A rental firm lends class sets of small tracked robots to schools. Pupils assemble a robot from a kit, wire it, program it on an Arduino-type controller and send it back. The next class starts a few days later, so units are dropped into tubs, driven into chair legs and repaired in a hurry. Every worn or broken part must be changeable with hand tools, without soldering or gluing by the firm.

The robot must measure distance anywhere across its front and notice objects near both front corners. One switch must stop everything that moves, even with a USB cable plugged in. Some classes take off the upper works and build on the bare chassis. Use is indoors, on dry, dusty floors.

The firm supplies the controllers (two rows of 15 pins at 2.54 mm, rows 15.24 mm apart) and charges its own protected 18650 cells (18.4 x 68 mm, 2.2 Ah).

The maker is a small sheet-metal, moulding and circuit-board shop. Its moulds open in one straight pull, without slides, and it cuts no gears.

| Target or limit | Value |
|---|---|
| Volume | 3,000 a year |
| Shelf bay, entered nose first: length x width x height | 220 x 195 x 210 mm at most |
| Mass with cells | 1.0 kg at most |
| Payload on the bare chassis | 5 kg |
| Added weight while turning on the spot for long spells, floor friction 0.6 | 0.25 kg |
| Speed without payload | 0.4 m/s at least |
| Clearance between the tracks | 12 mm at least |
| Supply | 7.4 V nominal |
| Steady driving on one charge | 2 h at 6 W |
| Distance sensing | 80° to each side at least |

# The design

## What the loads come to

I allow 0.9 kg for the robot. With 5 kg in the middle of the chassis, each of the four wheels carries 5.9 × 9.81 / 4 = 14.5 N, and a skid at friction 0.6 adds 8.7 N sideways at the floor.

Turning sets the motors. With no rollers between the end wheels, the weight stands at the ends of each track. Each track then needs friction × weight × axle spacing / (2 × track gauge). I add a tenth of the weight for track drag, shared by both tracks. That tenth is an estimate.

## Fitting two motors into a narrow robot

The bought gearmotor is 47.5 mm long from its mounting face to its solder tags. That length decides the layout.

| Choice | Loses | Taken |
|---|---|---|
| Motor places | Both on one rear axis: 95 mm of motors, 4 mm of walls, 95 mm of running gear and 5 mm for leads make 199 mm, over the 195 limit | One at the rear left, one at the front right: 174 mm |
| Axle spacing | 129.5 mm, using up the length limit: 3.9 N a track to turn with 0.25 kg, above the motor's 3.5 N | 99.5 mm: 3.1 N |
| Gear ratio | 30:1: about 0.3 m/s | 18.7:1: about 0.5 m/s |
| Shaft 4 mm off the gearbox's centre | Motor below the shaft: 8.8 mm clearance | Motor above the shaft: 16.8 mm |
| Chassis metal | 2 mm steel: 160 g more | 2 mm aluminium |

The right running gear is the left one turned half round about the vertical. Both sides use the same parts, and the tracks are staggered by 8.5 mm.

## Chassis and levels

The chassis is a channel 140 x 79 mm with four flanges that carry the motors and idlers. The worst bend sees 14.5 N at the track's outer edge, 48.5 mm out, plus 8.7 N at the floor, 53 mm down. That is 1.16 N m over a section of 44.5 × 2² / 6 mm³, or 39 MPa. The top is weaker where a 41 mm slot, 13.4 mm from the middle, leaves 29 mm of its rear half. With the payload in the middle, 14.5 × 73.6 + 8.7 × 53 N mm act there, which gives 79 MPa, under half the alloy's yield strength.

The 42 mm battery box leaves 37 mm of the channel's width, too little for a 56 mm circuit board. The board therefore goes on a deck above. Standoffs of 50 mm keep the head's servo 17.5 mm above the battery switch's knob, so a finger can reach it. The deck carries only the electronics and the head.

## From motor to track

Twenty teeth at 8.1 mm pitch feed 162 mm a turn. At 187 rpm on 7 V that is 0.5 m/s. The pitch radius is 25.9 mm, so the motor's lasting 0.09 N m gives 3.5 N, and its stalled 0.25 N m gives 9.7 N.

An aluminium coupler sits on the shaft's flat and drives the sprocket through a tongue with two flats. Its nose passes through the sprocket's web, so the retaining screw tightens on metal and does not squeeze the plastic. That screw has a dry nylon patch, because liquid thread lock would crack ABS.

The sprocket overhangs on the gearbox's own 6.5 mm bush. With 5 kg on board and the load at the track's middle, 26 mm out, the bush's outer edge takes 14.5 × (26 + 6.5) / 6.5 = 73 N, and a skid can add 8.7 × 29 / 6.5 = 39 N. An outboard bearing would need a frame outside the track. Wear here stays open: before release I must run the bushes under 5 kg and, if they wear loose, choose a gearmotor with a ball bearing at its output.

## Wheels from straight-pull moulds

A wheel with two rims and a narrow hub between them cannot leave a straight-pull mould. The sprocket is therefore two keyed halves, and the idler has a separate back wheel. The idler's face and tyre are also separate. That gives a grey disc in a black tyre, at the price of one more mould.

One hub holds both idler bearings. The outer bearing is pressed against a shoulder. The inner one can slide 0.2 mm, so the axle screw clamps inner rings and sleeves without loading the balls across the hub.

The idler's axle moves 3.5 mm outward from its normal place and 1.5 mm inward. Outward it takes up 7 mm of track, against 45 × 0.1 = 4.5 mm of pin play. The full 10 mm exceeds one link, so a worn track can lose one.

## Materials and processes

| Pieces | Material | Process and what it asks |
|---|---|---|
| Channel | aluminium 5052-H32 | laser, bending, countersinking; reliefs at the flange ends |
| Deck, head bracket | polycarbonate | router, since a laser chars it; inner corners keep the radius of the 2 mm cutter, though the model draws those of the bracket's outline sharp, and the bracket is bent hot at a radius of one thickness |
| Sprocket halves, idler face, tyre, back wheel | ABS | moulded, 6,000 of each a year; draft, walls near 1.8 mm |
| Coupler, idler sleeves | aluminium 6061-T6 | turned from bar |
| Carrier board | FR4 | etched and soldered |
| Tracks, gearmotors, servo, sensors, standoffs, battery box | various | bought |

## Looking round

Fixed distance sensors would leave gaps between their beams. One ultrasonic module on a micro servo covers 90° to each side. The moving head is about 16 g at some 18 mm from the axis. Stopping it from 600°/s in 0.02 s takes about 0.003 N m, against 0.05 lasting. Two infrared modules look 32° outward at the front corners.

## Power and leads

Two cells hold 2 × 3.7 × 2.2 = 16.3 Wh. The driver is rated at 1.5 A a motor, against 1.2 A stalled, and each motor has a resettable fuse. A 2 A converter feeds the servo and the infrared modules.

The main switch sits at the board's left edge, after both inlets. It cuts motors and servo even with USB connected, since the controller is fed through a diode. The battery box's own switch would miss a supply wired to the board's screw terminal. The main switch is rated at 6 A, against 3 A with both motors and the servo stalled, and its knob stands 4 mm out, clear of the parts beside it. All three-way leads share one pin order, so a plug on the wrong header still meets the same supply.

The front motor's, battery's and servo's leads rise through one 12 mm deck hole. The ultrasonic ribbon arches over the board with slack for the sweep, and forms the robot's highest point.

## Assembly and repair

1. The long standoffs go on first, since the gearboxes later cover two of their screws.
2. Motors, couplers, sprockets and idlers follow. The maker supplies the wheels cemented and cured.
3. Each track is wrapped round its wheels, closed with a pin and tensioned at the idler.
4. The battery box is stuck on. The deck goes on with its servo and infrared modules, then the leads, board, controller and head.

A track comes off by driving out a pin. After that, a sprocket comes off with one screw and an idler with one nut. The battery box peels off its hook-and-loop pad and slides out sideways between the standoffs.

## Check against the brief

| Target | Verdict |
|---|---|
| 3,000 a year | Suits the processes; not costed |
| 220 x 195 x 210 mm | Met: 190 x 174 x about 188 mm |
| 1.0 kg | Met: parts and leads add up to about 0.8 kg, within the 0.9 allowed |
| 5 kg on the bare chassis | Channel: met, 79 MPa at its weakest section. Wheels, bushes and straight driving: to be tested, about 2.9 N a track. Steering: missed, about 16 N a track needed against 9.7 stalled |
| Turning with 0.25 kg | To be tested: 3.1 N against 3.5 |
| 0.4 m/s | Met by calculation: 0.48 m/s after drag |
| 12 mm clearance | Met: 14.3 mm under the flanges |
| 7.4 V | Met: two cells in series |
| 2 h at 6 W | Met by calculation: 2.7 h |
| 80° to each side | Met: 90° |
| Objects near both front corners | To be tested: two infrared modules, 32° outward |
| Controller and cells | Met: matching sockets and battery box |
| Drops and chair legs | Open: the infrared diodes stand 20 mm ahead of the deck, unguarded. The model needs a bumper there, within the 30 mm of length left, and then drop and ramming tests |
| Dusty floors | Not shown: the idler bearings are shielded, the track pins and gearbox bushes are not, so their wear in dust has to be measured |
| Upper works off | Met: four screws free the board and four more the deck; two long standoffs stay until the motors come off |
| One switch for all motion | Met: the board's main switch cuts motors and servo, whichever inlet feeds them |
| Hand-tool repair | Met: keys, screwdriver, spanners and a pin punch; cemented wheels and the soldered board are changed whole, and I supply spare motors and battery boxes with their leads soldered on |

Steering 5 kg for long would take more than four times the motor torque. At this speed that means more than four times the power, against a 6 W budget, so heavy loads go straight only. I must ask the firm whether that will do, or whether 5 kg has to steer, which needs stronger motors, a stronger driver and more than the 6 W. The model has none of these.

The deck and head bracket are polycarbonate, because acrylic can crack in a hard knock and its broken edges can cut a pupil. The gearbox bushes remain a weak spot under full load until the run with 5 kg settles it. Changing cells also means taking the box out and undoing a lid screw.

design.py (build123d, millimetres) builds the pieces and their assembly, and ends with product, the parts list, where each made piece names the folder of its shop programs. Its other words: bodies: what moves as one, the first standing still; joins: how the copies of a body hold; joints: a tree, each at 0 in the pose drawn; couples: gears, screws, belts and cables; rolls: how it runs on the floor; cables: drawn only; order: each copy with the way it comes from, and how far; show: about six seconds of the product at work; along: threaded on before the wire is fixed; carries: the load of its use; yearly: how many are made in a year; spec: the ratings, loads, sizes and flows of such a product; drives: what moves each axis; tools: tool points with their payload. Part 1 of 3:

FILE: design.py
"""Tracked Arduino robot kit: two gearmotors, two link tracks, a panning ultrasonic head and a Nano carrier board."""
import math

from build123d import *

# The head looks toward -x. The right running gear is the left one turned half round about z.

CUT = Mode.SUBTRACT
M1_6_HOLE, M2_HOLE, M3_HOLE, M4_HOLE = 2.0, 2.4, 3.2, 4.2
DRAFT, EDGE, COVE = 1.0, 0.3, 0.5
GATE_ROOM = 0.5  # for the stub that a moulding's gate leaves

# Track link. y runs inward from the track's outer edge, z toward the wheels.
PITCH, TRACK_W, TRACK_Y = 8.1, 43.5, 87.0
KNUCKLE_R, HINGE_PLAY = 1.6, 0.25
CLEAT_H, CLEAT_ROOT, CLEAT_TIP, CLEAT_L, CLEAT_END_R = 3.3, 2.8, 1.9, 41.3, 2.4
CLEAT_NOTCHES, NOTCH_W, NOTCH_DEPTH = (10.8, 22.0, 31.3), 2.4, 0.6
FINGERS = ((4.9, 9.0), (13.9, 19.5), (24.0, 27.8), (33.8, 38.3))
PLATE_Y, RIB_W, RIB_H, RIB_SPLAY, CROSS_RIB_X, TAB_W = 3.5, 0.7, 0.9, 1.3, 5.3, 3.8
WINDOW, BAR_W, BAR_Z = (28.9, 32.7), 0.9, (2.3, 3.0)
HORNS, HORN_H, HORN_W, HORN_T, HORN_TIP_R = (8.8, 25.2), 7.4, 3.5, 1.6, 1.3
PIN_D, PIN_FREE = 1.2, 1.4  # each pin is tight in one link and free in the next
LINKS_LOWER, LINKS_UPPER, LINKS_ON_WHEEL, TRACK_SAG = 13, 12, 10, 1.2

# Sprocket
TEETH, SPROCKET_D, RIM_T, TOOTH_W, TOOTH_TIP_R, TOOTH_ROOT_R, TOOTH_PHASE = 20, 55.5, 2.2, 4.6, 1.1, 1.0, 85
PITCH_R = PITCH / 2 / math.sin(math.pi / TEETH)
ROOT_R = PITCH_R - KNUCKLE_R - 0.02
BAND_R, BAND_H, RIVET_D = (21.2, 23.5), 0.3, 1.3
SPOKES, SPOKE_ROOT, SPOKE_TIP, SPOKE_DEPTH, SPOKE_EDGE_R, SPOKE_PHASE = 10, 2.6, 1.3, 15.0, 0.5, 9
OPENING_R, LIP_Z, RIM_DEPTH = 18.4, -1.4, 4.4
HUB_D, HUB_Z, HUB_RING_D, RECESS_D, WALL = 22.5, -3.6, 18.0, 11.5, 1.8
RECESS_Z, WEB_T, SOCKET_L = -19.0, 2.0, 11.0
SPIGOT_D, SPIGOT_AF, INNER_HUB_L, LEAD_IN = 11.9, 9.9, 4.2, 0.6  # the inner half is keyed and cemented on the outer half's spigot
OUTER_RIM_Y = TRACK_Y - 0.9
SPROCKET_SEAT_Y = OUTER_RIM_Y + RECESS_Z - WEB_T - SOCKET_L
SPROCKET_X, SPROCKET_Z, AXLE_SPACING = 54.0, 29.3, 99.5

# Coupler. Its tongue carries the sprocket and tapers with the socket's draft; its nose reaches through the web, so that the screw tightens on metal.
COUPLER_D, COUPLER_L, SET_SCREW_Z = 12.0, 14.0, 4.5
TONGUE_D, TONGUE_AF, TONGUE_LEAD, TONGUE_PLAY, TONGUE_TAPER = 8.0, 6.0, 0.3, 0.08, 0.5
NOSE_D, NOSE_HOLE = 4.6, 4.75
TONGUE_L, COUPLER_END = SOCKET_L - EDGE, COUPLER_L + SOCKET_L + WEB_T
COUPLER_BORE_L, COUPLER_TAP_L = 10.5, 9.0

# Idler. One hub holds both bearings: the outer one is pressed into six crush ribs, the inner one floats in three.
IDLER_D, IDLER_Y, TYRE_W, FACE_D, BACK_W = 50.0, 84.5, 4.8, 40.0, 9.0
FACE_Z, DISH_R, DISH_Z, BOSS_D, BOSS_Z, MOUTH_D = -0.8, 10.0, -3.2, 15.8, -2.6, 9.5
DUMMY_BOLTS, DUMMY_BOLT_D, DUMMY_BOLT_R = 6, 1.7, 6.5
SHOULDER_D, LIP_T, MOULD_PLAY = 7.6, 1.4, 0.15
CRUSH_RIBS, FLOAT_RIBS, CRUSH, RIB_ROOM = 6, 3, 0.045, 0.12  # how far a rib's edge is flattened, and the gap between the ribs
END_FLOAT = 0.2  # the inner bearing slides in its ribs at about 25 N, so that the axle screw cannot clamp the balls across the hub
LAND = 2.9  # the undrafted part of a crush rib
BEARING_BORE, BEARING_D, BEARING_W = 4.0, 9.0, 4.0  # 684 bearing
SLEEVE_D, SLEEVE_L, WASHER_T, AXLE_L = 7.0, 11.0, 0.8, 45.0
IDLER_X = SPROCKET_X - AXLE_SPACING
IDLER_Z = CLEAT_H + KNUCKLE_R + IDLER_D / 2 + 0.02

# Gearmotor 33GB-520
MOTOR_D, GEARBOX_L, CAN_L, CAP_L, MOTOR_BOSS_D, SHAFT_OFFSET, TAG_R, TAG_TURN, LUG_TURN = 33.0, 17.0, 22.0, 2.7, 7.0, 4.0, 11.5, -5, 40
SHAFT_D, SHAFT_L, SHAFT_FLAT, MOTOR_SCREW_R, MOTOR_SCREW_TURNS = 4.0, 12.0, 1.5, 12.5, (60, 180, 300)
STAGES = ((0.3, 12, 34), (0.35, 12, 33), (0.4, 15, 36))  # module, pinion and wheel: 18.7 to 1 in all
STAGE_Z, GEAR_W, GEAR_ROOM_Z, GEAR_PIN_D = (-15.2, -11.7, -8.2), 3.0, (-15.5, -4.5), 1.5
RUN = 0.06  # running play inside bought units

# Channel
CHANNEL_L, CHANNEL_W, CHANNEL_T, CHANNEL_Z, BEND_R = 140.0, 79.0, 2.0, 53.3, 2.0
FLANGE_L, FLANGE_DROP, FLANGE_R, SHAFT_HOLE, SPARE_HOLE, SLOT_W = 44.5, 39.0, 14.0, 8.0, 7.0, 4.0
# The idler's slot takes up 7 mm of track outward (the pins' play makes 4.5), and 10 in all, which is more than a link
IDLER_IN, IDLER_OUT = 1.5, 3.5  # under the washers it runs into the spare hole
POST_SLOT_W = M3_HOLE  # narrower than the other slots, so that the standoffs have a seat
RELIEF_W, RELIEF_L = 2.0, 3.0  # bend reliefs
SINK_D = 5.8  # for DIN 965 M3
POST_X, POST_Y, LONG_POST, SHORT_POST, POST_AF = 55.5, 29.3, 50.0, 15.0, 4.7
CHANNEL_SLOTS = [(x, side * y, *size) for side in (-1, 1) for x, y, *size in ((44.5, POST_Y, 35, POST_SLOT_W), (-44.5, POST_Y, 35, POST_SLOT_W), (41.5, 13.4, 41, SLOT_W))]
CHANNEL_HOLES = [(x, side * y, d) for side in (-1, 1) for x, y, d in ((59, 22, 2.6), (-59, 22, 2.6), (-53, 22, 4), (-11.5, POST_Y, 4.4))]
CHANNEL_HOLES += [(42, 0, 15), (39.5, -22, 2.6), (-36, -22, 2.6), (-37, 22, 3.2)]
CHANNEL_HOLES += [(26.5, 0, 4), (7, 0, 4)]  # under the battery box
FLANGE_IN = CHANNEL_W / 2 - CHANNEL_T
AXLE_HEAD_Y = CHANNEL_W / 2 + WASHER_T + 2 * SLEEVE_L + 2 * BEARING_W
SEAT_Z = AXLE_HEAD_Y - IDLER_Y
HUB_END_Z, HUB_JOINT_Z, IDLER_HUB_R = SEAT_Z - 2 * BEARING_W - SLEEVE_L, -19.5, MOUTH_D / 2 + WALL
BACK_Z = HUB_END_Z + BACK_W / 2

# Deck
SHEET_T, DECK_X, DECK_W, DECK_R = 2.5, (-86.5, 76.5), 84.0, 2.0
DECK_Z = CHANNEL_Z + LONG_POST
DECK_TOP = DECK_Z + SHEET_T
CABLE_HOLE, REAR_HOLE = (-16.0, 12.0), (46.5, 15.0)
DECK_SLOTS = ((25.5, POST_X), (-12.0, 7.0), (-POST_X, -33.5))  # the front pair ends short of the board's standoffs, so that they have a seat
SPARE_HOLES = [(x, y) for x in (4.5, 27.5) for y in (-16.0, 23.0)]

# Servo SG90. Its origin is on the output shaft, on top of the tabs.
PAN_X, SERVO_X, SERVO_W, SERVO_Z, SERVO_DOME_Z, SERVO_TAB_T = -64.3, (-5.9, 16.8), 12.0, (-18.0, 4.5), 9.0, 2.4
SERVO_SEAMS, SERVO_STEP = (-14.2, -4.0), (-3.4, -16.2)  # heights of the covers' seams; x and z of the step where the lead leaves
SERVO_MID = sum(SERVO_X) / 2
SERVO_SCREWS = (SERVO_MID - 14, SERVO_MID + 14)
SERVO_STAGES, SERVO_CENTRES = ((9, 47), (10, 38), (8, 32), (7, 23)), 5.7
SERVO_STAGE_Z = ((-0.8, 0.4), (0.7, 1.9), (2.2, 3.4), (4.6, 7.4))
SPLINE_D, SPLINE_TEETH, HORN_Z, HORN_L, HORN_SCREW_Y = 4.8, 20, (9.7, 12.2, 13.7), 32.0, 12.5

# Head. Its origin is on the pan axis, under the bracket's foot.
HEAD_Z = DECK_Z + HORN_Z[2]
FOOT_X, FOOT_W, NECK_W, FACE_X, FACE_W = (-6.7, 7.7), 38.5, 21.0, -9.5, 47.0
CHIN_Z, BROW_Z, EAR_Z, EAR_W, CREST_H, CREST_TIP = 5.3, 36.0, 41.8, 8.0, 0.9, 1.7
EYE_Z, EYE_Y, CAN_D, CAN_H, CRYSTAL_Z, SONAR_PINS_Z = 22.0, 13.0, 16.0, 12.0, -7.4, 8.0
SONAR_SCREWS = [(y, z) for y in (-20.8, 20.8) for z in (-8.5, 8.5)]
MODULE_T = 1.4

# Infrared modules
IR_X, IR_Y, IR_TURN, IR_PINS_X, IR_PINS_Z = -76.5, 32.5, 32, -6.5, 3.8

# Battery box
PAD_T, BOX_X, BOX_L, BOX_W, BOX_H, BOX_SEAM, BOX_WALL, BOX_R = 2.0, 2.0, 93.0, 42.0, 22.5, 14.0, 1.3, 2.5
CELL_D, CELL_L, CELL_Y, BAY_X, CONTACT_T, SPRING_L = 18.4, 68.0, 9.8, -34.5, 0.5, 4.0
BAY_END = BAY_X + CELL_L + SPRING_L + 2 * CONTACT_T
CELL_Z = BOX_WALL + CELL_D / 2
SWITCH_Y, SWITCH_Z, SWITCH_THROW, LEAD_HOLE, LID_SCREW_X = -9.0, 11.0, 3.0, (14.0, 4.5), 42.0
BOX_Z = CHANNEL_Z + PAD_T

# Carrier board. Parts: the middle of the pins and the turn.
BOARD_X, BOARD_L, BOARD_W, BOARD_T, BOARD_INSET = 17.0, 101.0, 56.0, 1.6, 3.0
BOARD_Z = DECK_TOP + SHORT_POST
BOARD_TOP = BOARD_Z + BOARD_T
BOARD_HOLES = [(BOARD_X + a * (BOARD_L / 2 - BOARD_INSET), b * (BOARD_W / 2 - BOARD_INSET)) for a in (-1, 1) for b in (-1, 1)]
POST, CONTACT = 0.64, 0.61  # a square post, and the contact that grips it
GRID, STRIP_H, HEADER_H, DUPONT_L, TAIL = 2.54, 8.5, 2.5, 14.0, 3.2
XH_PITCH, XH_H, XH_FLOOR, XH_PLUG_H = 2.5, 7.0, 1.8, 9.6
NANO_X, NANO_PINS, NANO_ROWS, NANO_T, JACK_AXIS, JACK_MOUTH = 41.5, 15, 15.24, 1.2, 6.5, 13.7
MAIN_PITCH, MAIN_FRONT, MAIN_AXIS, MAIN_REACH = 4.7, -10.0, 3.4, 4.0  # main switch: pins, front face, height of the knob and how far it stands out
BOARD_PARTS = {
    "left strip": (NANO_X, -NANO_ROWS / 2, 0), "right strip": (NANO_X, NANO_ROWS / 2, 0),
    "right motor": (-13.4, -20.7, 180), "left motor": (-3.3, -20.7, 180), "sonar": (-22.0, -1.0, 90), "line": (51.3, 20.0, 180),
    "left infrared": (-26.5, -15.5, 90), "right infrared": (-26.5, 13.0, 90), "servo": (-19.8, -17.0, 90),
    "serial": (26.6, -23.5, 0), "spare": (32.2, 19.3, 0), "buzzer": (11.3, -19.5, 0), "receiver": (49.0, -22.0, 0),
    "jack": (-13.5, 13.3, 180), "terminal": (-3.8, 19.5, 180), "inlet capacitor": (5.5, 19.0, 90), "rail capacitor": (14.0, 19.0, 90),
    "driver": (3.0, 0.0, 180), "main switch": (38.8, -17.8, 0),
}


def row(count, pitch, y=0.0):
    return [((k - (count - 1) / 2) * pitch, y) for k in range(count)]


def polar(r, degrees, x=0.0, y=0.0):
    return (x + r * math.cos(math.radians(degrees)), y + r * math.sin(math.radians(degrees)))


def lean(height, degrees=DRAFT):
    """How far a drafted wall moves over its height."""
    return abs(height) * math.tan(math.radians(degrees))


def block(x, y, z, mode=Mode.ADD):
    """A box between the given limits, in the part that is being built."""
    with Locations((min(x), min(y), min(z))):
        Box(abs(x[1] - x[0]), abs(y[1] - y[0]), abs(z[1] - z[0]), align=Align.MIN, mode=mode)


def rounds(d, z, places=((0, 0),), mode=Mode.ADD):
    """Upright cylinders between two heights, in the part that is being built."""
    with Locations(*[(x, y, sum(z) / 2) for x, y in places]):
        Cylinder(d / 2, abs(z[1] - z[0]), mode=mode)


def rod(d, start, end, mode=Mode.ADD):
    """A cylinder from one point to another, in the part that is being built."""
    way = Vector(end) - Vector(start)
    with Locations(Plane(Vector(start) + way / 2, z_dir=way)):
        Cylinder(d / 2, way.length, mode=mode)


def outline(points, plane=Plane.XY):
    """A closed polygon; a third number on a point rounds that corner."""
    with BuildSketch(plane) as sketch:
        with BuildLine():
            Polyline(*[point[:2] for point in points], close=True)
        make_face()
        for x, y, radius in [point for point in points if len(point) == 3]:
            fillet(corners_near(sketch, (x, y)), radius)
    return sketch.sketch


def turned(points, mode=Mode.ADD):
    """A profile of (radius, z) points revolved about z, in the part that is being built."""
    revolve(outline(points, Plane.XZ), Axis.Z, mode=mode)


def corners_near(sketch, *points):
    return [sketch.vertices().sort_by_distance((x, y, 0))[0] for x, y in points]


# ---------------------------------------------------------------- chassis

def motor_screws():
    """The gearbox's three tapped holes, seen along the shaft."""
    return [polar(MOTOR_SCREW_R, turn, 0, SHAFT_OFFSET) for turn in MOTOR_SCREW_TURNS]


def flange_holes():
    """x, height above the floor and diameter of the holes in the two left flanges."""
    screws = [(SPROCKET_X + x, SPROCKET_Z + z, M3_HOLE) for x, z in motor_screws()]
    return [(SPROCKET_X, SPROCKET_Z, SHAFT_HOLE), (-SPROCKET_X, SPROCKET_Z, SPARE_HOLE), *screws]


def idler_slot():
    """The middle of the left idler's slot in x, and the length between its centres."""
    return IDLER_X + (IDLER_IN - IDLER_OUT) / 2, IDLER_IN + IDLER_OUT


def channel_top():
    """The flat between the bends, with its slots and holes."""
    between = CHANNEL_L - 2 * FLANGE_L - RELIEF_W
    with BuildSketch() as top:
        Rectangle(CHANNEL_L, 2 * (FLANGE_IN - BEND_R))
        Rectangle(between, 2 * FLANGE_IN)
        with GridLocations(between, 2 * FLANGE_IN, 2, 2):
            SlotOverall(2 * RELIEF_L + RELIEF_W, RELIEF_W, rotation=90, mode=CUT)
        for x, y, length, width in CHANNEL_SLOTS:
            with Locations((x, y)):
                SlotOverall(length, width, mode=CUT)
        for x, y, d in CHANNEL_HOLES:
            with Locations((x, y)):
                Circle(d / 2, mode=CUT)
    return top.sketch


def make_channel():
    """The top face is z = 0."""
    flange_x, (slot_x, slot_l) = CHANNEL_L / 2 - FLANGE_L / 2, idler_slot()
    with BuildPart() as flanges:
        with BuildSketch(Plane.YZ) as section:
            with Locations((0, -FLANGE_DROP / 2)):
                Rectangle(CHANNEL_W, FLANGE_DROP)
            fillet(section.vertices().group_by(Axis.Y)[-1], BEND_R + CHANNEL_T)
            with Locations((0, -CHANNEL_T - FLANGE_DROP)):
                RectangleRounded(2 * FLANGE_IN, 2 * FLANGE_DROP, BEND_R, mode=CUT)
        extrude(amount=CHANNEL_L / 2, both=True)
        block((-CHANNEL_L, CHANNEL_L), (BEND_R - FLANGE_IN, FLANGE_IN - BEND_R), (-CHANNEL_T, 0), CUT)
        with BuildSketch(Plane.XZ):
            with Locations((-flange_x, 0), (flange_x, 0)):
                RectangleRounded(FLANGE_L, 2 * FLANGE_DROP, FLANGE_R)
        extrude(amount=CHANNEL_W, both=True, mode=Mode.INTERSECT)
    with BuildPart() as channel:
        extrude(channel_top(), -CHANNEL_T)
        add(flanges)
        for side in (1, -1):
            for x, z, d in flange_holes():
                with Locations(Plane((side * x, -side * CHANNEL_W / 2, z - CHANNEL_Z), z_dir=(0, -side, 0))):
                    if d == M3_HOLE:
                        CounterSinkHole(d / 2, SINK_D / 2, CHANNEL_T + 1, 90)
                    else:
                        Hole(d / 2, CHANNEL_T + 1)
            with BuildSketch(Plane((side * slot_x, -side * CHANNEL_W / 2, IDLER_Z - CHANNEL_Z), x_dir=(1, 0, 0), z_dir=(0, -side, 0))):
                SlotCenterToCenter(slot_l, M4_HOLE)
            extrude(amount=-CHANNEL_T, mode=CUT)
    return channel.part


def deck_outline():
    with BuildSketch() as deck:
        with Locations((sum(DECK_X) / 2, 0)):
            RectangleRounded(DECK_X[1] - DECK_X[0], DECK_W, DECK_R)
        for x, d in (CABLE_HOLE, REAR_HOLE):
            with Locations((x, 0)):
                Circle(d / 2, mode=CUT)
        for side in (-1, 1):
            for start, end in DECK_SLOTS:
                with Locations(((start + end) / 2, side * POST_Y)):
                    SlotCenterToCenter(end - start, M3_HOLE, mode=CUT)
        with Locations(*[(x + 1, y) for x, y in BOARD_HOLES[2:]]):
            SlotCenterToCenter(8, M3_HOLE, mode=CUT)
        with Locations(*BOARD_HOLES[:2], *SPARE_HOLES, (IR_X, -IR_Y), (IR_X, IR_Y)):
            Circle(M3_HOLE / 2, mode=CUT)
        with Locations((PAN_X + SERVO_MID, 0)):
            RectangleRounded(SERVO_X[1] - SERVO_X[0] + 0.5, SERVO_W + 0.6, 1.0, mode=CUT)  # corners for a 2 mm cutter
        with Locations(*[(PAN_X + x, 0) for x in SERVO_SCREWS]):
            Circle(M2_HOLE / 2, mode=CUT)
    return deck.sketch


def make_deck():
    with BuildPart() as deck:
        extrude(deck_outline(), SHEET_T)
    return deck.part


# ---------------------------------------------------------------- track

def finger_pockets():
    """Across the link: the rooms under the cleat that take the fingers of the link before."""
    return [(a - HINGE_PLAY, b + HINGE_PLAY) for a, b in FINGERS]


def own_knuckles():
    limits = [0, *[y for pocket in finger_pockets() for y in pocket], CLEAT_L]
    return list(zip(limits[::2], limits[1::2]))


def cleat_section():
    return outline([(-CLEAT_ROOT / 2, 0), (CLEAT_ROOT / 2, 0), (CLEAT_TIP / 2, -CLEAT_H), (-CLEAT_TIP / 2, -CLEAT_H)], Plane.XZ)


def track_link():
    """The link's own pin lies on the y axis, under the cleat; its fingers reach to the next pin at x = PITCH."""
    room = KNUCKLE_R + HINGE_PLAY
    with BuildPart() as cleat:
        extrude(cleat_section(), CLEAT_L, dir=(0, 1, 0))
        with BuildSketch(Plane.YZ):
            with Locations((CLEAT_L / 2, 0)):
                RectangleRounded(CLEAT_L, 2 * CLEAT_H, CLEAT_END_R)
            with Locations(*[(y, -CLEAT_H) for y in CLEAT_NOTCHES]):
                Rectangle(NOTCH_W, 2 * NOTCH_DEPTH, mode=CUT)
        extrude(amount=CLEAT_ROOT, both=True, mode=Mode.INTERSECT)
    with BuildPart() as horn:
        with BuildSketch(Plane.XZ):
            with BuildLine():
                Polyline((-HORN_TIP_R, HORN_H - HORN_TIP_R), (-HORN_W / 2, KNUCKLE_R), (HORN_W / 2, KNUCKLE_R), (HORN_TIP_R, HORN_H - HORN_TIP_R))
                ThreePointArc((HORN_TIP_R, HORN_H - HORN_TIP_R), (0, HORN_H), (-HORN_TIP_R, HORN_H - HORN_TIP_R))
            make_face()
        extrude(amount=HORN_T, both=True)
        tip = HORN_T / 2 - lean(HORN_H, 1.5)
        extrude(outline([(-HORN_T / 2, KNUCKLE_R), (HORN_T / 2, KNUCKLE_R), (tip, HORN_H + 1), (-tip, HORN_H + 1)], Plane.YZ), HORN_W, both=True, mode=Mode.INTERSECT)
    with BuildPart() as link:
        # Plate, with the tab on its inner edge
        block((0, PITCH), (PLATE_Y, CLEAT_L), (0, KNUCKLE_R))
        block(((PITCH - TAB_W) / 2, (PITCH + TAB_W) / 2), (CLEAT_L, TRACK_W), (0, KNUCKLE_R))
        # Ribs: a pair that narrows toward each finger, and cross ribs between the fingers
        for a, b in FINGERS:
            for y, way in ((a, 1), (b, -1)):
                root = y - way * RIB_SPLAY
                rib = [(0.8, root), (PITCH - room, y), (PITCH - 1, y), (PITCH - 1, y + way * RIB_W), (PITCH - room, y + way * RIB_W), (0.8, root + way * RIB_W)]
                extrude(outline(rib), RIB_H, dir=(0, 0, -1))
        for before, after in zip(FINGERS[:2], FINGERS[1:3]):
            block((CROSS_RIB_X - RIB_W / 2, CROSS_RIB_X + RIB_W / 2), (before[1], after[0]), (-RIB_H, 0))
        # Window for the inner sprocket rim, with a bar across it
        block((0, PITCH), WINDOW, (-RIB_H, KNUCKLE_R), CUT)
        bar = ((PITCH - BAR_W) / 2, (PITCH + BAR_W) / 2)
        block(bar, (WINDOW[0] - BAR_W, WINDOW[1] + BAR_W), (-BAR_Z[1], 0))
        block(bar, WINDOW, (-BAR_Z[0], 0), CUT)
        add(cleat)
        # Hinges
        for pocket in finger_pockets():
            block((-room, room), pocket, (-room, room), CUT)
        for (a, b), before, after in zip(own_knuckles(), ((0, 0), *FINGERS), (*FINGERS, (0, TRACK_W))):
            block((PITCH - room, PITCH + room), (before[1], after[0] or TRACK_W), (-room, room), CUT)
            rod(2 * KNUCKLE_R, (0, a, 0), (0, b, 0))
        for a, b in FINGERS:
            rod(2 * KNUCKLE_R, (PITCH, a, 0), (PITCH, b, 0))
        for end, way in ((0, 1), (CLEAT_L, -1)):
            rod(PIN_FREE + 0.2, (0, end, 0), (0, end + way, 0), CUT)
        rod(PIN_D, (0, 0.1, 0), (0, CLEAT_L - 0.1, 0))
        rod(PIN_FREE, (PITCH, 0, 0), (PITCH, TRACK_W, 0), CUT)
        with Locations(*[(PITCH / 2, y, 0) for y in HORNS]):
            add(horn)
    return link.part


def track_path():
    """x and z of the left track's pins: round the sprocket, along the upper run, round the idler and along the floor."""
    reach = IDLER_Z - CLEAT_H
    step = 2 * math.degrees(math.atan(PITCH / 2 / reach))
    on_sprocket = [polar(PITCH_R, TOOTH_PHASE - 180 + (k + 0.5) * 360 / TEETH, SPROCKET_X, SPROCKET_Z) for k in range(LINKS_ON_WHEEL + 1)]
    on_idler = [polar(math.hypot(reach, PITCH / 2), 270 - (LINKS_ON_WHEEL - k + 0.5) * step, IDLER_X, IDLER_Z) for k in range(LINKS_ON_WHEEL + 1)]
    (x0, z0), (x1, z1), (x2, _), (x3, _) = on_sprocket[-1], on_idler[0], on_idler[-1], on_sprocket[0]
    upper = [(x0 + (x1 - x0) * t, z0 + (z1 - z0) * t - TRACK_SAG * math.sin(math.pi * t) ** 2) for t in (k / LINKS_UPPER for k in range(1, LINKS_UPPER))]
    lower = [(x2 + (x3 - x2) * k / LINKS_LOWER, CLEAT_H) for k in range(1, LINKS_LOWER)]
    return on_sprocket + upper + on_idler + lower


def make_track():
    """45 pinned links, bought as a closed band; y = 0 is its outer edge."""
    # Links and pins are drawn as one solid
    pins, link = track_path(), track_link()
    with BuildPart() as track:
        with Locations(*[Location((x, 0, z), (0, -math.degrees(math.atan2(v - z, u - x)), 0)) for (x, z), (u, v) in zip(pins, pins[1:] + pins[:1])]):
            add(link)
    return track.part


# ---------------------------------------------------------------- sprocket and idler; z points outward

def toothed_rim():
    """A ring of teeth from z = -RIM_T to 0, with its raised band and dummy rivets."""
    tip = SPROCKET_D / 2 - TOOTH_TIP_R
    flank = polar(TOOTH_TIP_R, 62, tip)
    with BuildSketch() as tooth:
        with BuildLine():
            Polyline(flank, (ROOT_R - 0.5, TOOTH_W / 2), (ROOT_R - 0.5, -TOOTH_W / 2), (flank[0], -flank[1]))
            ThreePointArc((flank[0], -flank[1]), (SPROCKET_D / 2, 0), flank)
        make_face()
    with BuildPart() as rim:
        with BuildSketch() as ring:
            Circle(ROOT_R)
            with PolarLocations(0, TEETH):
                add(tooth)
            fillet([corner for corner in ring.vertices() if abs(math.hypot(corner.X, corner.Y) - ROOT_R) < 0.01], TOOTH_ROOT_R)
            Circle(BAND_R[0] - 1, mode=CUT)
        extrude(amount=-RIM_T)
        turned([(BAND_R[0] - 0.1, 0), (BAND_R[0], BAND_H), (BAND_R[1], BAND_H), (BAND_R[1] + 0.1, 0)])
        with Locations((0, 0, BAND_H)), PolarLocations(sum(BAND_R) / 2, TEETH):
            Cone(RIVET_D / 2, RIVET_D / 4, 0.4, align=(Align.CENTER, Align.CENTER, Align.MIN))
    return rim.part


def two_flats(d, across, z):
    """A round section with two flats: the coupler's tongue, and the sprocket's spigot."""
    with BuildSketch(Plane.XY.offset(z)) as section:
        Circle(d / 2)
        Rectangle(2 * d, across, mode=Mode.INTERSECT)
    return section.sketch


def make_sprocket_outer():
    hub, recess, floor, ring = HUB_D / 2, RECESS_D / 2, RECESS_Z - WEB_T, HUB_RING_D / 2
    slant, deep, end, hole = lean(SPOKE_DEPTH + HUB_Z), lean(RECESS_Z - HUB_Z), floor - SOCKET_L, NOSE_HOLE / 2
    mouth, across = TONGUE_D + TONGUE_PLAY, TONGUE_AF + TONGUE_PLAY + 2 * lean(TONGUE_L - 2, TONGUE_TAPER)
    with BuildPart() as spoke:
        sections = []
        for z, thinner in ((0, 0), (-SPOKE_DEPTH, lean(SPOKE_DEPTH))):
            root, tip = SPOKE_ROOT / 2 - thinner, SPOKE_TIP / 2 - thinner
            sections.append(outline([(hub - 1, -root), (OPENING_R + 1, -tip), (OPENING_R + 1, tip), (hub - 1, root)], Plane.XY.offset(z)))
        loft(sections, ruled=True)
        with BuildSketch(Plane.XZ):
            with BuildLine():
                Polyline((hub - 1, -SPOKE_DEPTH), (hub - 1, HUB_Z - 0.5), (OPENING_R + 0.5, LIP_Z), (OPENING_R + 0.5, -RIM_DEPTH))
                RadiusArc((OPENING_R + 0.5, -RIM_DEPTH), (hub - 1, -SPOKE_DEPTH), 30)
            make_face()
        extrude(amount=SPOKE_ROOT, both=True, mode=Mode.INTERSECT)
        crest = max(spoke.faces(), key=lambda face: face.normal_at().Z)
        fillet(crest.edges().sort_by(SortBy.LENGTH)[-2:], SPOKE_EDGE_R)
    with BuildPart() as sprocket:
        add(toothed_rim())
        lip = BAND_R[0] - 0.9
        turned([(lip, 0), (OPENING_R, LIP_Z), (OPENING_R + 0.1, -RIM_DEPTH), (lip - 0.1, -RIM_DEPTH), (lip + 0.1, -RIM_T), (lip + 0.1, 0)])
        # Hub: the screw's recess, with a fine ring on its face and a cored ring behind it
        turned([(recess, HUB_Z), (ring - 0.15, HUB_Z), (ring, HUB_Z - 0.15), (ring + 0.15, HUB_Z), (hub - 0.4, HUB_Z), (hub, HUB_Z - 0.4), (hub - slant, -SPOKE_DEPTH),
                (hub - WALL + slant, -SPOKE_DEPTH), (hub - WALL, HUB_Z - WALL, COVE), (recess + WALL, HUB_Z - WALL, COVE), (recess + WALL - deep, RECESS_Z - 1),
                (SPIGOT_D / 2 + lean(SOCKET_L, DRAFT / 2), floor - 0.5), (SPIGOT_D / 2, end), (hole, end), (hole, RECESS_Z), (recess - deep, RECESS_Z, COVE)])
        # Socket for the coupler's tongue, and two flats that key and stop the inner half
        extrude(two_flats(mouth, across, end), SOCKET_L, taper=TONGUE_TAPER, mode=CUT)
        extrude(two_flats(mouth + 2 * COVE, across + 2 * COVE, end), LEAD_IN, taper=45, mode=CUT)
        for side in (-1, 1):
            flat = [(SPIGOT_AF / 2, end), (SPIGOT_AF / 2 + lean(INNER_HUB_L, DRAFT / 2), end + INNER_HUB_L), (hub, end + INNER_HUB_L), (hub, end)]
            extrude(outline([(side * y, z) for y, z in flat], Plane.YZ), hub, both=True, mode=CUT)
        with PolarLocations(0, SPOKES, SPOKE_PHASE):
            add(spoke)
    return sprocket.part


def make_sprocket_inner():
    """z = 0 is the middle of the rim. Both faces are alike, so it goes on either way up."""
    # A plain web carries the rim
    web, top, hub = RIM_T / 2, INNER_HUB_L / 2, SPIGOT_D / 2 + WALL
    bore, across = SPIGOT_D + MOULD_PLAY, SPIGOT_AF + MOULD_PLAY
    with BuildPart() as sprocket:
        with Locations((0, 0, web)):
            add(toothed_rim())
        split(bisect_by=Plane.XY)
        turned([(0, 0), (BAND_R[0] - 0.5, 0), (BAND_R[0] - 0.5, web), (hub + 0.1, web, COVE), (hub, top), (0, top)])
        extrude(two_flats(bore, across, 0), top, mode=CUT)
        extrude(two_flats(bore + EDGE, across + EDGE, top), -LEAD_IN - EDGE, taper=14, mode=CUT)
        # The gated tooth is cut back, so that the stub clears the links
        block((SPROCKET_D / 2 - GATE_ROOM, SPROCKET_D), (-TOOTH_W / 2, TOOTH_W / 2), (0, top), CUT)
        mirror(about=Plane.XY)
    return sprocket.part


def make_coupler():
    step, end, r, nose = COUPLER_L + TONGUE_L, COUPLER_END, COUPLER_D / 2, NOSE_D / 2
    tip = TONGUE_D / 2 - lean(TONGUE_L - TONGUE_LEAD, TONGUE_TAPER)
    with BuildPart() as coupler:
        turned([(0, 0), (r - EDGE, 0), (r, EDGE), (r, COUPLER_L - EDGE), (r - EDGE, COUPLER_L), (TONGUE_D / 2, COUPLER_L), (tip, step - TONGUE_LEAD),
                (tip - TONGUE_LEAD, step), (nose, step), (nose, end), (0, end)])
        for side in (-1, 1):
            block((-r, r), (side * TONGUE_AF / 2, side * r), (COUPLER_L, end), CUT)
        # Reamed for the motor's shaft, and tapped M3 for the sprocket's screw and the set screw
        turned([(0, 0), (SHAFT_D / 2 + EDGE, 0), (SHAFT_D / 2, EDGE), (SHAFT_D / 2, COUPLER_BORE_L), (1.25, COUPLER_BORE_L + 0.45), (1.25, end - COUPLER_TAP_L),
                (1.5, end - COUPLER_TAP_L), (1.5, end), (0, end)], CUT)
        rod(3, (0, 0, SET_SCREW_Z), (0, r, SET_SCREW_Z), CUT)
    return coupler.part


def idler_hub(z):
    """The radius of the face's drafted hub, on which the tyre and the back wheel are cemented."""
    return IDLER_HUB_R - lean(z - DISH_Z + WALL)


def make_idler_face():
    """The dished grey disc, with the hub that holds both 684 bearings."""
    rim, ring = FACE_D / 2, BEARING_D / 2
    seat, shoulder, stop = ring + RIB_ROOM, SEAT_Z - BEARING_W, HUB_END_Z + BEARING_W + END_FLOAT
    with BuildPart() as rib:
        high = RIB_ROOM + CRUSH + 0.1
        wedge = [(ring - CRUSH, 0), (seat + 0.1, -high), (seat + 0.1, high)]
        extrude(outline(wedge, Plane.XY.offset(shoulder)), BEARING_W, dir=(0, 0, 1))
        extrude(outline([(0, shoulder + LAND), (ring - CRUSH, shoulder + LAND), (seat + 0.1, SEAT_Z), (0, SEAT_Z)], Plane.XZ), 1, both=True, mode=CUT)
    with BuildPart() as face:
        turned([(MOUTH_D / 2, BOSS_Z), (BOSS_D / 2 - 0.2, BOSS_Z), (BOSS_D / 2, DISH_Z), (DISH_R, DISH_Z), (rim, FACE_Z), (rim, FACE_Z - WALL + EDGE), (rim - EDGE, FACE_Z - WALL),
                (rim - 1, FACE_Z - WALL), (DISH_R, DISH_Z - WALL), (IDLER_HUB_R, DISH_Z - WALL, COVE), (idler_hub(HUB_END_Z + EDGE), HUB_END_Z + EDGE), (idler_hub(HUB_END_Z) - EDGE, HUB_END_Z),
                (seat + EDGE, HUB_END_Z), (seat + lean(BEARING_W), stop - BEARING_W), (seat, stop), (SHOULDER_D / 2 + 0.1, stop), (SHOULDER_D / 2, shoulder), (seat, shoulder)])
        with PolarLocations(0, CRUSH_RIBS):
            add(rib)
        with PolarLocations(0, FLOAT_RIBS):
            add(rib.part.mirror(Plane.XY.offset((shoulder + stop) / 2)))
        with Locations((0, 0, BOSS_Z)), PolarLocations(DUMMY_BOLT_R, DUMMY_BOLTS, 50):
            Cone(DUMMY_BOLT_D / 2, DUMMY_BOLT_D / 2 - 0.2, 0.7, align=(Align.CENTER, Align.CENTER, Align.MIN))
    return face.part


def make_idler_tyre():
    """The black outer wheel."""
    # The face is cemented onto the ledge in its recess; web and hub lie behind the face
    tread, seat, web, end = IDLER_D / 2, FACE_D / 2 + GATE_ROOM, DISH_Z - WALL - MOULD_PLAY, HUB_JOINT_Z + EDGE
    bore, narrow = idler_hub(web) + MOULD_PLAY / 2, idler_hub(end) + MOULD_PLAY / 2
    with BuildPart() as tyre:
        turned([(seat + 0.1, 0), (22.0, 0), (22.3, -0.4), (23.0, -0.4), (23.3, 0), (tread - 0.8, 0), (tread - lean(TYRE_W), -0.8), (tread, -TYRE_W),
                (tread - 1.6, -TYRE_W), (tread - 1.7, -2.4, COVE), (seat + 1.4, -2.4, COVE), (seat + 1.3, EDGE - TYRE_W), (seat - 1.3, EDGE - TYRE_W), (DISH_R, web - WALL), (bore + WALL, web - WALL, COVE),
                (narrow + WALL, end), (narrow, end), (bore, web, 1), (DISH_R, web), (seat - 1.5, FACE_Z - WALL - MOULD_PLAY), (seat - 1.5, FACE_Z - WALL), (seat, FACE_Z - WALL)])
    return tyre.part


def make_idler_back():
    """The inner wheel; z = 0 is the middle of its tread. It slides over the face's hub until its lip meets the hub's end."""
    tread, half, mouth, slant = IDLER_D / 2, BACK_W / 2, HUB_JOINT_Z - BACK_Z, lean(BACK_W / 2)
    wide, narrow = idler_hub(HUB_JOINT_Z - EDGE) + MOULD_PLAY / 2, idler_hub(HUB_END_Z) + MOULD_PLAY / 2
    hub = wide + WALL - EDGE
    with BuildPart() as wheel:
        turned([(wide + EDGE, mouth), (hub, mouth), (hub + lean(mouth), WALL, COVE), (tread - WALL - slant, WALL, COVE), (tread - WALL, half), (tread - 0.6, half),
                (tread - slant, half - 0.5), (tread, 0), (tread - slant, 0.5 - half), (tread - 0.6, -half), (tread - WALL, -half), (tread - WALL - slant, 0, COVE),
                (hub + slant, 0, COVE), (hub, -half - LIP_T), (MOUTH_D / 2 + EDGE, -half - LIP_T), (MOUTH_D / 2, -half), (narrow, -half), (wide, mouth - EDGE)])
        with BuildSketch() as ribs:
            with PolarLocations((tread + narrow) / 2, 6):
                Rectangle(tread - narrow - WALL, 1.1)
        extrude(amount=-2.8)
    return wheel.part


def make_idler_sleeve():
    r, bore = SLEEVE_D / 2, M4_HOLE / 2
    with BuildPart() as sleeve:
        turned([(bore, 0), (r - EDGE, 0), (r, EDGE), (r, SLEEVE_L - EDGE), (r - EDGE, SLEEVE_L), (bore, SLEEVE_L)])
    return sleeve.part


# ---------------------------------------------------------------- head bracket

def foot_outline():
    with BuildSketch() as foot:
        with Locations((sum(FOOT_X) / 2, 0)):
            RectangleRounded(FOOT_X[1] - FOOT_X[0], FOOT_W, 1.5)
        Circle(2.5, mode=CUT)  # clears the horn's screw
        with Locations((0, -HORN_SCREW_Y), (0, HORN_SCREW_Y)):
            Circle(1.3, mode=CUT)
    return foot.sketch


def face_outline():
    """The upright plate: across in x, up in y."""
    side, neck = FACE_W / 2, NECK_W / 2
    half = [(side, CHIN_Z), (side, EAR_Z), (side - EAR_W, BROW_Z), (neck, BROW_Z), (neck, BROW_Z + CREST_TIP), (neck - 2, BROW_Z + CREST_H)]
    with BuildSketch() as face:
        add(outline(half + [(-x, y) for x, y in reversed(half)]))
        fillet(corners_near(face, *half[:2], *[(-x, y) for x, y in half[:2]]), 1.5)
        with Locations((0, EYE_Z)):
            with Locations((-EYE_Y, 0), (EYE_Y, 0)):
                Circle(CAN_D / 2 + 0.3, mode=CUT)
            with Locations(*SONAR_SCREWS):
                Circle(M1_6_HOLE / 2, mode=CUT)
            with Locations((0, CRYSTAL_Z)):
                SlotOverall(11.5, 4.8, mode=CUT)
            with Locations((0, SONAR_PINS_Z)):
                RectangleRounded(12, 3.8, 1, mode=CUT)
    return face.sketch


def make_head_bracket():
    # One sheet, bent hot; the bend's radius is one thickness
    t = SHEET_T
    with BuildPart() as bracket:
        with BuildSketch(Plane.XZ):
            with Locations((FACE_X + t, 2 * t)):
                Circle(2 * t)
                Circle(t, mode=CUT)
                Rectangle(2 * t, 2 * t, align=Align.MAX, mode=Mode.INTERSECT)
        extrude(amount=NECK_W / 2, both=True)
        block((FACE_X + t, FOOT_X[0]), (-NECK_W / 2, NECK_W / 2), (0, t))
        block((FACE_X - t, FACE_X), (-NECK_W / 2, NECK_W / 2), (2 * t, CHIN_Z))
        extrude(foot_outline(), t)
        extrude(Plane.YZ.offset(FACE_X) * face_outline(), t, dir=(-1, 0, 0))
    return bracket.part


# ---------------------------------------------------------------- carrier board and its parts; z = 0 is the board's underside, and for the parts on it the board's top

PINS = {"left strip": row(NANO_PINS, GRID), "right strip": row(NANO_PINS, GRID), "right motor": row(2, XH_PITCH), "left motor": row(2, XH_PITCH),
        "sonar": row(4, XH_PITCH), "line": row(5, XH_PITCH), "left infrared": row(3, GRID), "right infrared": row(3, GRID), "servo": row(3, GRID),
        "serial": row(4, GRID), "spare": row(6, GRID, -GRID / 2) + row(6, GRID, GRID / 2), "buzzer": row(2, 7.6), "receiver": row(3, GRID),
        "jack": [(0, 0), (0, -6), (4.7, -3)], "terminal": row(2, 3.5), "main switch": row(3, MAIN_PITCH)}
PIN_HOLES = {"jack": 1.6, "terminal": 1.2, "main switch": 1.2, "receiver": 0.9, "sonar": 0.95, "line": 0.95}


def on_board(name):
    x, y, turn = BOARD_PARTS[name]
    return Pos(x, y, BOARD_TOP) * Rot(0, 0, turn)


def make_carrier_board():
    """The bare board; x and y are the robot's."""
    with BuildPart() as board:
        with BuildSketch():
            with Locations((BOARD_X, 0)):
                RectangleRounded(BOARD_L, BOARD_W, BOARD_INSET)
            with Locations(*BOARD_HOLES):
                Circle(M3_HOLE / 2, mode=CUT)
            for name, pins in PINS.items():
                x, y, turn = BOARD_PARTS[name]
                with Locations(Location((x, y), turn)), Locations(*pins):
                    Circle(PIN_HOLES.get(name, 1.0) / 2, mode=CUT)
        extrude(amount=BOARD_T)
    return board.part


def square_pins(places, z, mode=Mode.ADD, size=POST):
    with Locations(*[(x, y, sum(z) / 2) for x, y in places]):
        Box(size, size, z[1] - z[0], mode=mode)


def header_body(places):
    """The plastic of a pin header: a bevelled block round each pin."""
    half, flat = GRID / 2, GRID / 2 - 0.35
    with BuildSketch() as body:
        with Locations(*places):
            Polygon((half, -flat), (half, flat), (flat, half), (-flat, half), (-half, flat), (-half, -flat), (-flat, -half), (flat, -half))
    extrude(body.sketch, HEADER_H)


def make_socket_strip(count):
    """Female strip, 2.54 mm pitch."""
    half = count * GRID / 2 + 0.2
    with BuildPart() as strip:
        block((-half, half), (-1.25, 1.25), (0, STRIP_H))
        square_pins(row(count, GRID), (2, STRIP_H), CUT, CONTACT)
        square_pins(row(count, GRID), (-TAIL, 0), size=0.5)
    return strip.part


def make_pin_header():
    with BuildPart() as header:
        header_body(row(3, GRID))
        square_pins(row(3, GRID), (-TAIL, STRIP_H))
    return header.part


def make_spare_header():
    with BuildPart() as header:
        header_body(PINS["spare"])
        square_pins(PINS["spare"], (0, HEADER_H), CUT, CONTACT)
    return header.part


def make_header_pin():
    with BuildPart() as pin:
        square_pins([(0, 0)], (-TAIL, STRIP_H))
    return pin.part


def make_jumper_plug():
    """Three-way crimp housing, 2.54 mm pitch, with its mouth at z = 0."""
    with BuildPart() as plug:
        block((-1.5 * GRID, 1.5 * GRID), (-1.25, 1.25), (0, DUPONT_L))
        square_pins(row(3, GRID), (0, 7), CUT, CONTACT)
        rounds(1.6, (DUPONT_L - 3, DUPONT_L), row(3, GRID), CUT)
        for x, _ in row(3, GRID):
            block((x - 0.7, x + 0.7), (0.9, 1.25), (6, 10), CUT)
    return plug.part

def make_xh_socket(count):
    """JST XH header; two slots key the plug, and on the two-way size they are one window."""
    half = (count - 1) * XH_PITCH / 2
    with BuildPart() as socket:
        block((-half - 2.45, half + 2.45), (-3.4, 2.35), (0, XH_H))
        block((-half - 1.7, half + 1.7), (-2.65, 1.6), (XH_FLOOR, XH_H), CUT)
        for x in (-half, half):
            block((x - 0.6, x + 0.6), (1.6, 2.35), (2.8, XH_H), CUT)
            block((x - 0.6, x + 0.6), (1.6, 2.35), (0, 1), CUT)
        if count == 2:
            block((-half, half), (1.6, 2.35), (2.8, XH_H), CUT)
        block((-half - 2.45, half + 2.45), (0, 0.9), (4.2, XH_H), CUT)
        square_pins(row(count, XH_PITCH), (-TAIL, XH_H - 1))
    return socket.part


def make_xh_plug(count):
    half = (count - 1) * XH_PITCH / 2
    with BuildPart() as plug:
        block((-half - 1.6, half + 1.6), (-2.55, 1.5), (XH_FLOOR, XH_PLUG_H))
        block((-half - 2.3, half + 2.3), (-2.55, 1.5), (XH_PLUG_H - 1, XH_PLUG_H))
        for x in (-half, half):
            block((x - 0.45, x + 0.45), (1.5, 2.2), (3.2, XH_PLUG_H))
        square_pins(row(count, XH_PITCH), (XH_FLOOR, XH_H - 0.8), CUT, CONTACT)
        rounds(1.7, (7.2, XH_PLUG_H), row(count, XH_PITCH), CUT)
    return plug.part


def make_buzzer():
    with BuildPart() as buzzer:
        turned([(0, 0), (6, 0), (6, 9.1), (5.6, 9.5), (1, 9.5), (1, 8), (0, 8)])
        rounds(0.6, (-TAIL, 0), PINS["buzzer"])
    return buzzer.part


def make_receiver():
    """Infrared receiver in its tin shield; the lens looks toward -y through two crossed straps."""
    lens = (0, -1.7, 6.3)
    with BuildPart() as receiver:
        block((-3.3, 3.3), (-2, 1.2), (2, 9.3))
        rod(5.4, (0, -2, lens[2]), lens, CUT)
        with Locations(lens):
            Sphere(2.1, rotation=(90, 0, 0))
            for turn in (-45, 45):
                Cylinder(2.8, 0.5, rotation=(0, turn, 0))
        block((-3.3, 3.3), (1.2 - 0.3, 1.2), (0, 2))
        block((-3.3, 3.3), (-0.3, 0.9), (1.7, 2))
        square_pins(PINS["receiver"], (-TAIL - 1, 2), size=0.5)
    return receiver.part


def make_jack():
    """DC jack for a 5.5 x 2.1 plug; the mouth looks toward -y."""
    mouth = -JACK_MOUTH
    with BuildPart() as jack:
        block((-4.5, 4.5), (mouth, mouth + 3.5), (0, 11))
        block((-4.5, 4.5), (mouth, 0.7), (0, JACK_AXIS))
        rod(8.2, (0, mouth, JACK_AXIS), (0, 0.7, JACK_AXIS))
        rod(5.6, (0, mouth, JACK_AXIS), (0, mouth + 9, JACK_AXIS), CUT)
        rod(2.13, (0, mouth + 1.5, JACK_AXIS), (0, mouth + 9, JACK_AXIS))
        block((4.5, 5.2), (-4, -2), (0, 5))
        # The centre pin's rivet, on the back
        rod(3.6, (0, 0.7, JACK_AXIS), (0, 1.1, JACK_AXIS))
        rod(1.4, (0, 0.7, JACK_AXIS), (0, 1.1, JACK_AXIS), CUT)
        rounds(1.0, (-TAIL, 0), PINS["jack"])
    return jack.part


def make_barrel_plug():
    """5.5 x 2.1 plug with its moulded grip; the tip is z = 0."""
    with BuildPart() as plug:
        relief = [point for z, r in ((28, 4.2), (31, 3.7), (34, 3.2)) for point in ((r - 1, z), (r - 1, z + 0.8), (r, z + 0.8), (r - 0.3, z + 3))]
        turned([(1.05, 0), (2.75, 0), (2.75, 10.5), (4.2, 10.5), (4.5, 11), (4.5, 28), *relief, (1.9, 37), (1.9, 34), (0, 34), (0, 8), (1.05, 8)])
        # Four patches of grip ribs
        for z in range(17, 23):
            with BuildSketch(Plane.XY.offset(z)):
                Rectangle(12, 4.4)
                Rectangle(4.4, 12)
                Circle(4.9, mode=Mode.INTERSECT)
            extrude(amount=0.55)
    return plug.part


def make_terminal():
    """Two-way screw terminal, 3.5 mm pitch; the wires enter from -y."""
    with BuildPart() as terminal:
        extrude(outline([(-3.7, 0), (2.8, 0), (2.8, 4.5), (1.8, 8.5), (-2.0, 8.5), (-3.7, 4.8)], Plane.YZ), 3.7, both=True)
        rounds(2.6, (6.5, 8.5), PINS["terminal"], CUT)
        rounds(2.3, (6.5, 7.7), PINS["terminal"])
        for x, _ in PINS["terminal"]:
            # The screw's slot, and the clamp in the wire's window
            block((x - 0.25, x + 0.25), (-1.2, 1.2), (7.1, 7.7), CUT)
            block((x - 1.2, x + 1.2), (-3.7, -2.8), (1, 4.6), CUT)
            with BuildSketch(Plane.XZ):
                with Locations((x, 2.8)):
                    SlotOverall(2.8, 1.7, rotation=90)
            extrude(amount=2.8, mode=CUT)
        rounds(0.9, (-TAIL, 0), PINS["terminal"])
    return terminal.part


def make_main_switch():
    """Slide switch on angled pins; its knob looks toward -y."""
    half, front, z = SWITCH_THROW / 2, MAIN_FRONT, MAIN_AXIS
    with BuildPart() as switch:
        block((-6.35, 6.35), (front, -1.5), (0, 2 * z))
        block((-2.5 - half, 2.5 + half), (front + 0.4, front + 2.6), (z - 1.8, z + 1.8), CUT)
        block((-1.6 - half, 1.6 + half), (front, front + 0.4), (z - 1.6, z + 1.6), CUT)
        for x, _ in PINS["main switch"]:
            block((x - 0.4, x + 0.4), (-1.5, 0.4), (z - 0.4, z + 0.4))
        square_pins(PINS["main switch"], (-TAIL, z + 0.4), size=0.8)
    return switch.part


def make_capacitor():
    with BuildPart() as capacitor:
        extrude(outline([(3.3, -3.3), (3.3, 3.3), (-2.1, 3.3), (-3.3, 2.1), (-3.3, -2.1), (-2.1, -3.3)]), 1, dir=(0, 0, 1))
        turned([(0, 1), (3.15, 1), (3.15, 1.5), (2.85, 1.8), (3.15, 2.1), (3.15, 5), (2.75, 5.4), (0, 5.4)])
    return capacitor.part


def make_chip(pins):
    """SOIC package, with its rows of leads along y."""
    half = pins * 1.27 / 4
    with BuildPart() as chip:
        block((-1.95, 1.95), (-half, half), (0, 1.6))
        with Locations((0, 0, 0.4)), GridLocations(0, 1.27, 1, pins // 2):
            Box(6, 0.42, 0.8)
    return chip.part


def make_controller():
    """Nano-format board with its radio antenna ahead; z = 0 is its underside."""
    with BuildPart() as board:
        with BuildSketch():
            with Locations((-3, 0)):
                RectangleRounded(50.5, 18.5, 1)
        extrude(amount=NANO_T)
        with Locations((0, 0, NANO_T)), GridLocations(GRID, NANO_ROWS, NANO_PINS, 2):
            Cone(0.8, 0.25, 1.8, align=(Align.CENTER, Align.CENTER, Align.MIN))
        block((-14, -8), (-3, 3), (NANO_T, NANO_T + 0.9))
        block((-4, 0), (-1.6, 1.6), (NANO_T, NANO_T + 2))
        block((3, 10), (-3.5, 3.5), (-1, 0))
    return board.part


def make_controller_pins():
    """One male strip under the controller; z = 0 is the top of its socket."""
    with BuildPart() as strip:
        block((-NANO_PINS * GRID / 2, NANO_PINS * GRID / 2), (-0.9, 0.9), (0, HEADER_H))
        with Locations((0, 0, HEADER_H / 2)), Locations(*row(NANO_PINS, GRID)):
            Box(2.1, 2.5, HEADER_H)
        square_pins(row(NANO_PINS, GRID), (-6, 0))
    return strip.part


def make_usb_socket():
    """USB-C receptacle, open toward +x."""
    with BuildPart() as socket:
        with BuildSketch(Plane.YZ):
            with Locations((0, 1.6)):
                RectangleRounded(8.9, 3.2, 1.4)
        extrude(amount=7.4)
        with BuildSketch(Plane.YZ.offset(1)):
            with Locations((0, 1.6)):
                RectangleRounded(8.3, 2.6, 1.1)
                Rectangle(6.6, 0.7, mode=CUT)
        extrude(amount=6.4, mode=CUT)
    return socket.part


# ---------------------------------------------------------------- sensors, bought as modules

def make_sonar_board():
    """Ultrasonic module: z = 0 is the board's front, x runs across and y up."""
    with BuildPart() as board:
        with BuildSketch():
            RectangleRounded(45, 20.5, 0.8)
            with Locations(*SONAR_SCREWS):
                Circle(0.9, mode=CUT)
            with Locations(*row(4, XH_PITCH, SONAR_PINS_Z)):
                Circle(0.475, mode=CUT)
        extrude(amount=-MODULE_T)
        with Locations((0, 0, -MODULE_T - 1.5)), GridLocations(2 * EYE_Y, 10, 2, 2):
            Cone(0.4, 0.9, 3)
        with Locations((0, -7.5, -MODULE_T - 0.3)), GridLocations(2.4, 0, 6, 1):
            Box(1, 1.8, 0.6)
    return board.part


def make_transducer():
    r = CAN_D / 2
    with BuildPart() as can:
        turned([(0, 0), (r, 0), (r, CAN_H - 0.6), (r - 0.6, CAN_H), (6.2, CAN_H), (6.2, CAN_H - 1), (r - 0.6, CAN_H - 1), (r - 0.6, 3), (1, 3), (1, 6), (3.5, 8), (0, 7)])
    return can.part


def make_transducer_mesh():
    with BuildPart() as mesh:
        rounds(12.4, (CAN_H - 1, CAN_H - 0.6))
        # The weave is drawn half as fine
        square_pins([(x, y) for y, _ in row(13, 0.9) for x, _ in row(13, 0.9) if math.hypot(x, y) < 5.6], (CAN_H - 1, CAN_H - 0.6), CUT, 0.55)
    return mesh.part


def make_crystal():
    with BuildPart() as crystal:
        with BuildSketch():
            SlotOverall(10.2, 3.8)
        extrude(amount=3.5)
        fillet(crystal.edges().group_by(Axis.Z)[-1], 0.4)
    return crystal.part


def make_ir_board():
    """Infrared module: its screw hole is the origin and it looks toward +x."""
    with BuildPart() as board:
        with BuildSketch():
            with Locations((7.5, 0)):
                RectangleRounded(31.5, 14, 0.5)
            Circle(M3_HOLE / 2, mode=CUT)
        extrude(amount=MODULE_T)
        with Locations((16.5, 0, MODULE_T + 0.3)), GridLocations(0, 2.2, 1, 5):
            Box(1.8, 1, 0.6)
        # Two indicator lamps and their resistors
        with Locations((-1, 0, MODULE_T + 0.35)), GridLocations(3.2, 10.6, 2, 2):
            Box(2, 1.2, 0.7)
    return board.part


def make_trimmer():
    with BuildPart() as trimmer:
        block((-3.4, 3.4), (-3.3, 3.3), (0, 5))
        rounds(3.2, (4.5, 5), mode=CUT)
        block((-1.3, 1.3), (-0.3, 0.3), (3.8, 5), CUT)
        for x, _ in row(3, 2):
            block((x - 0.35, x + 0.35), (-3.3, -2.9), (0, 5), CUT)
    return trimmer.part


def make_ir_diode():
    """5 mm diode that lies along +x on two bent legs."""
    height = 2.3
    with BuildPart() as diode:
        with BuildSketch(Plane.XY.offset(height)):
            with BuildLine():
                Polyline((9.6, 2.5), (4.5, 2.5), (4.5, 2.9), (3.5, 2.9), (3.5, 0), (12.1, 0))
                RadiusArc((12.1, 0), (9.6, 2.5), -2.5)
            make_face()
        revolve(axis=Axis((0, 0, height), (1, 0, 0)))
        for y in (-GRID / 2, GRID / 2):
            block((0, 3.5), (y - 0.25, y + 0.25), (height - 0.25, height + 0.25))
            block((0, 0.5), (y - 0.25, y + 0.25), (0, height))
    return diode.part


def make_ir_header():
    """Angled three-pin header; its pins point toward -x."""
    # The module is ordered with the servo's pin order, from +y signal, 5 V and ground
    with BuildPart() as header:
        block((-1.25, 1.25), (-1.5 * GRID, 1.5 * GRID), (0, HEADER_H))
        for y, _ in row(3, GRID):
            block((-0.32, 0.32), (y - 0.32, y + 0.32), (0, IR_PINS_Z))
            block((-7.5, 0.32), (y - 0.32, y + 0.32), (IR_PINS_Z - 0.32, IR_PINS_Z + 0.32))
    return header.part


# ---------------------------------------------------------------- gearmotor, bought as a unit; the origin is on the shaft, at the gearbox's face

MOTOR_AXIS = (0.0, SHAFT_OFFSET)
CAN_END = -GEARBOX_L - CAN_L


def gear_pins():
    """Where the two gear clusters stand, from the stages' centre distances."""
    first, second, third = (module * (pinion + wheel) / 2 for module, pinion, wheel in STAGES)
    up = third - SHAFT_OFFSET
    rise = (first ** 2 - second ** 2 + up ** 2) / (2 * up)
    return (math.sqrt(first ** 2 - rise ** 2), SHAFT_OFFSET + rise), (0.0, third)


def pitch_circles(stage):
    module, pinion, wheel = STAGES[stage]
    return module * pinion - 0.1, module * wheel - 0.1


def make_gearbox():
    with BuildPart() as gearbox:
        rounds(MOTOR_D, (-GEARBOX_L, 0), [MOTOR_AXIS])
        fillet(gearbox.edges().filter_by(GeomType.CIRCLE), 0.6)
        rounds(MOTOR_D - 2, GEAR_ROOM_Z, [MOTOR_AXIS], CUT)
        rounds(MOTOR_BOSS_D, (0, CHANNEL_T))
        rounds(SHAFT_D, (GEAR_ROOM_Z[1], CHANNEL_T), mode=CUT)
        rounds(3, (GEAR_ROOM_Z[1], 0), motor_screws(), CUT)
        rounds(5, (-GEARBOX_L, GEAR_ROOM_Z[0]), [MOTOR_AXIS], CUT)
        rounds(GEAR_PIN_D, GEAR_ROOM_Z, gear_pins())
    return gearbox.part


def make_gear_cluster(stage):
    # The wheel of one stage and the pinion of the next, drawn to their pitch circles
    with BuildPart() as cluster:
        rounds(2.8, (GEAR_ROOM_Z[0] + RUN, GEAR_ROOM_Z[1] - RUN))
        rounds(pitch_circles(stage)[1], (STAGE_Z[stage], STAGE_Z[stage] + GEAR_W))
        rounds(pitch_circles(stage + 1)[0], (STAGE_Z[stage], STAGE_Z[stage + 1] + GEAR_W))
        rounds(GEAR_PIN_D + RUN, GEAR_ROOM_Z, mode=CUT)
    return cluster.part


def make_output_shaft():
    with BuildPart() as shaft:
        rounds(SHAFT_D - 0.04, (STAGE_Z[2], SHAFT_L))
        chamfer(shaft.edges().sort_by(Axis.Z)[-1], 0.3)
        rounds(pitch_circles(2)[1], (STAGE_Z[2], GEAR_ROOM_Z[1] - RUN))
        rounds(5.5, (CHANNEL_T + RUN, CHANNEL_T + 0.45))
        block((-SHAFT_D, SHAFT_D), (SHAFT_FLAT, SHAFT_D), (4, SHAFT_L), CUT)
    return shaft.part


def make_motor_can():
    r, front = MOTOR_D / 2 - 0.1, -GEARBOX_L
    with BuildPart() as can:
        turned([(1, front), (r - 0.8, front), (r, front - 0.8), (r, CAN_END), (r - 0.8, CAN_END), (r - 0.8, front - 1), (3, front - 1), (3, front - 3), (1, front - 3)])
        with Locations(Rot(0, 0, LUG_TURN)):
            block((-MOTOR_D, MOTOR_D), (-1.5, 1.5), (CAN_END, CAN_END + 2), CUT)
    return can.part
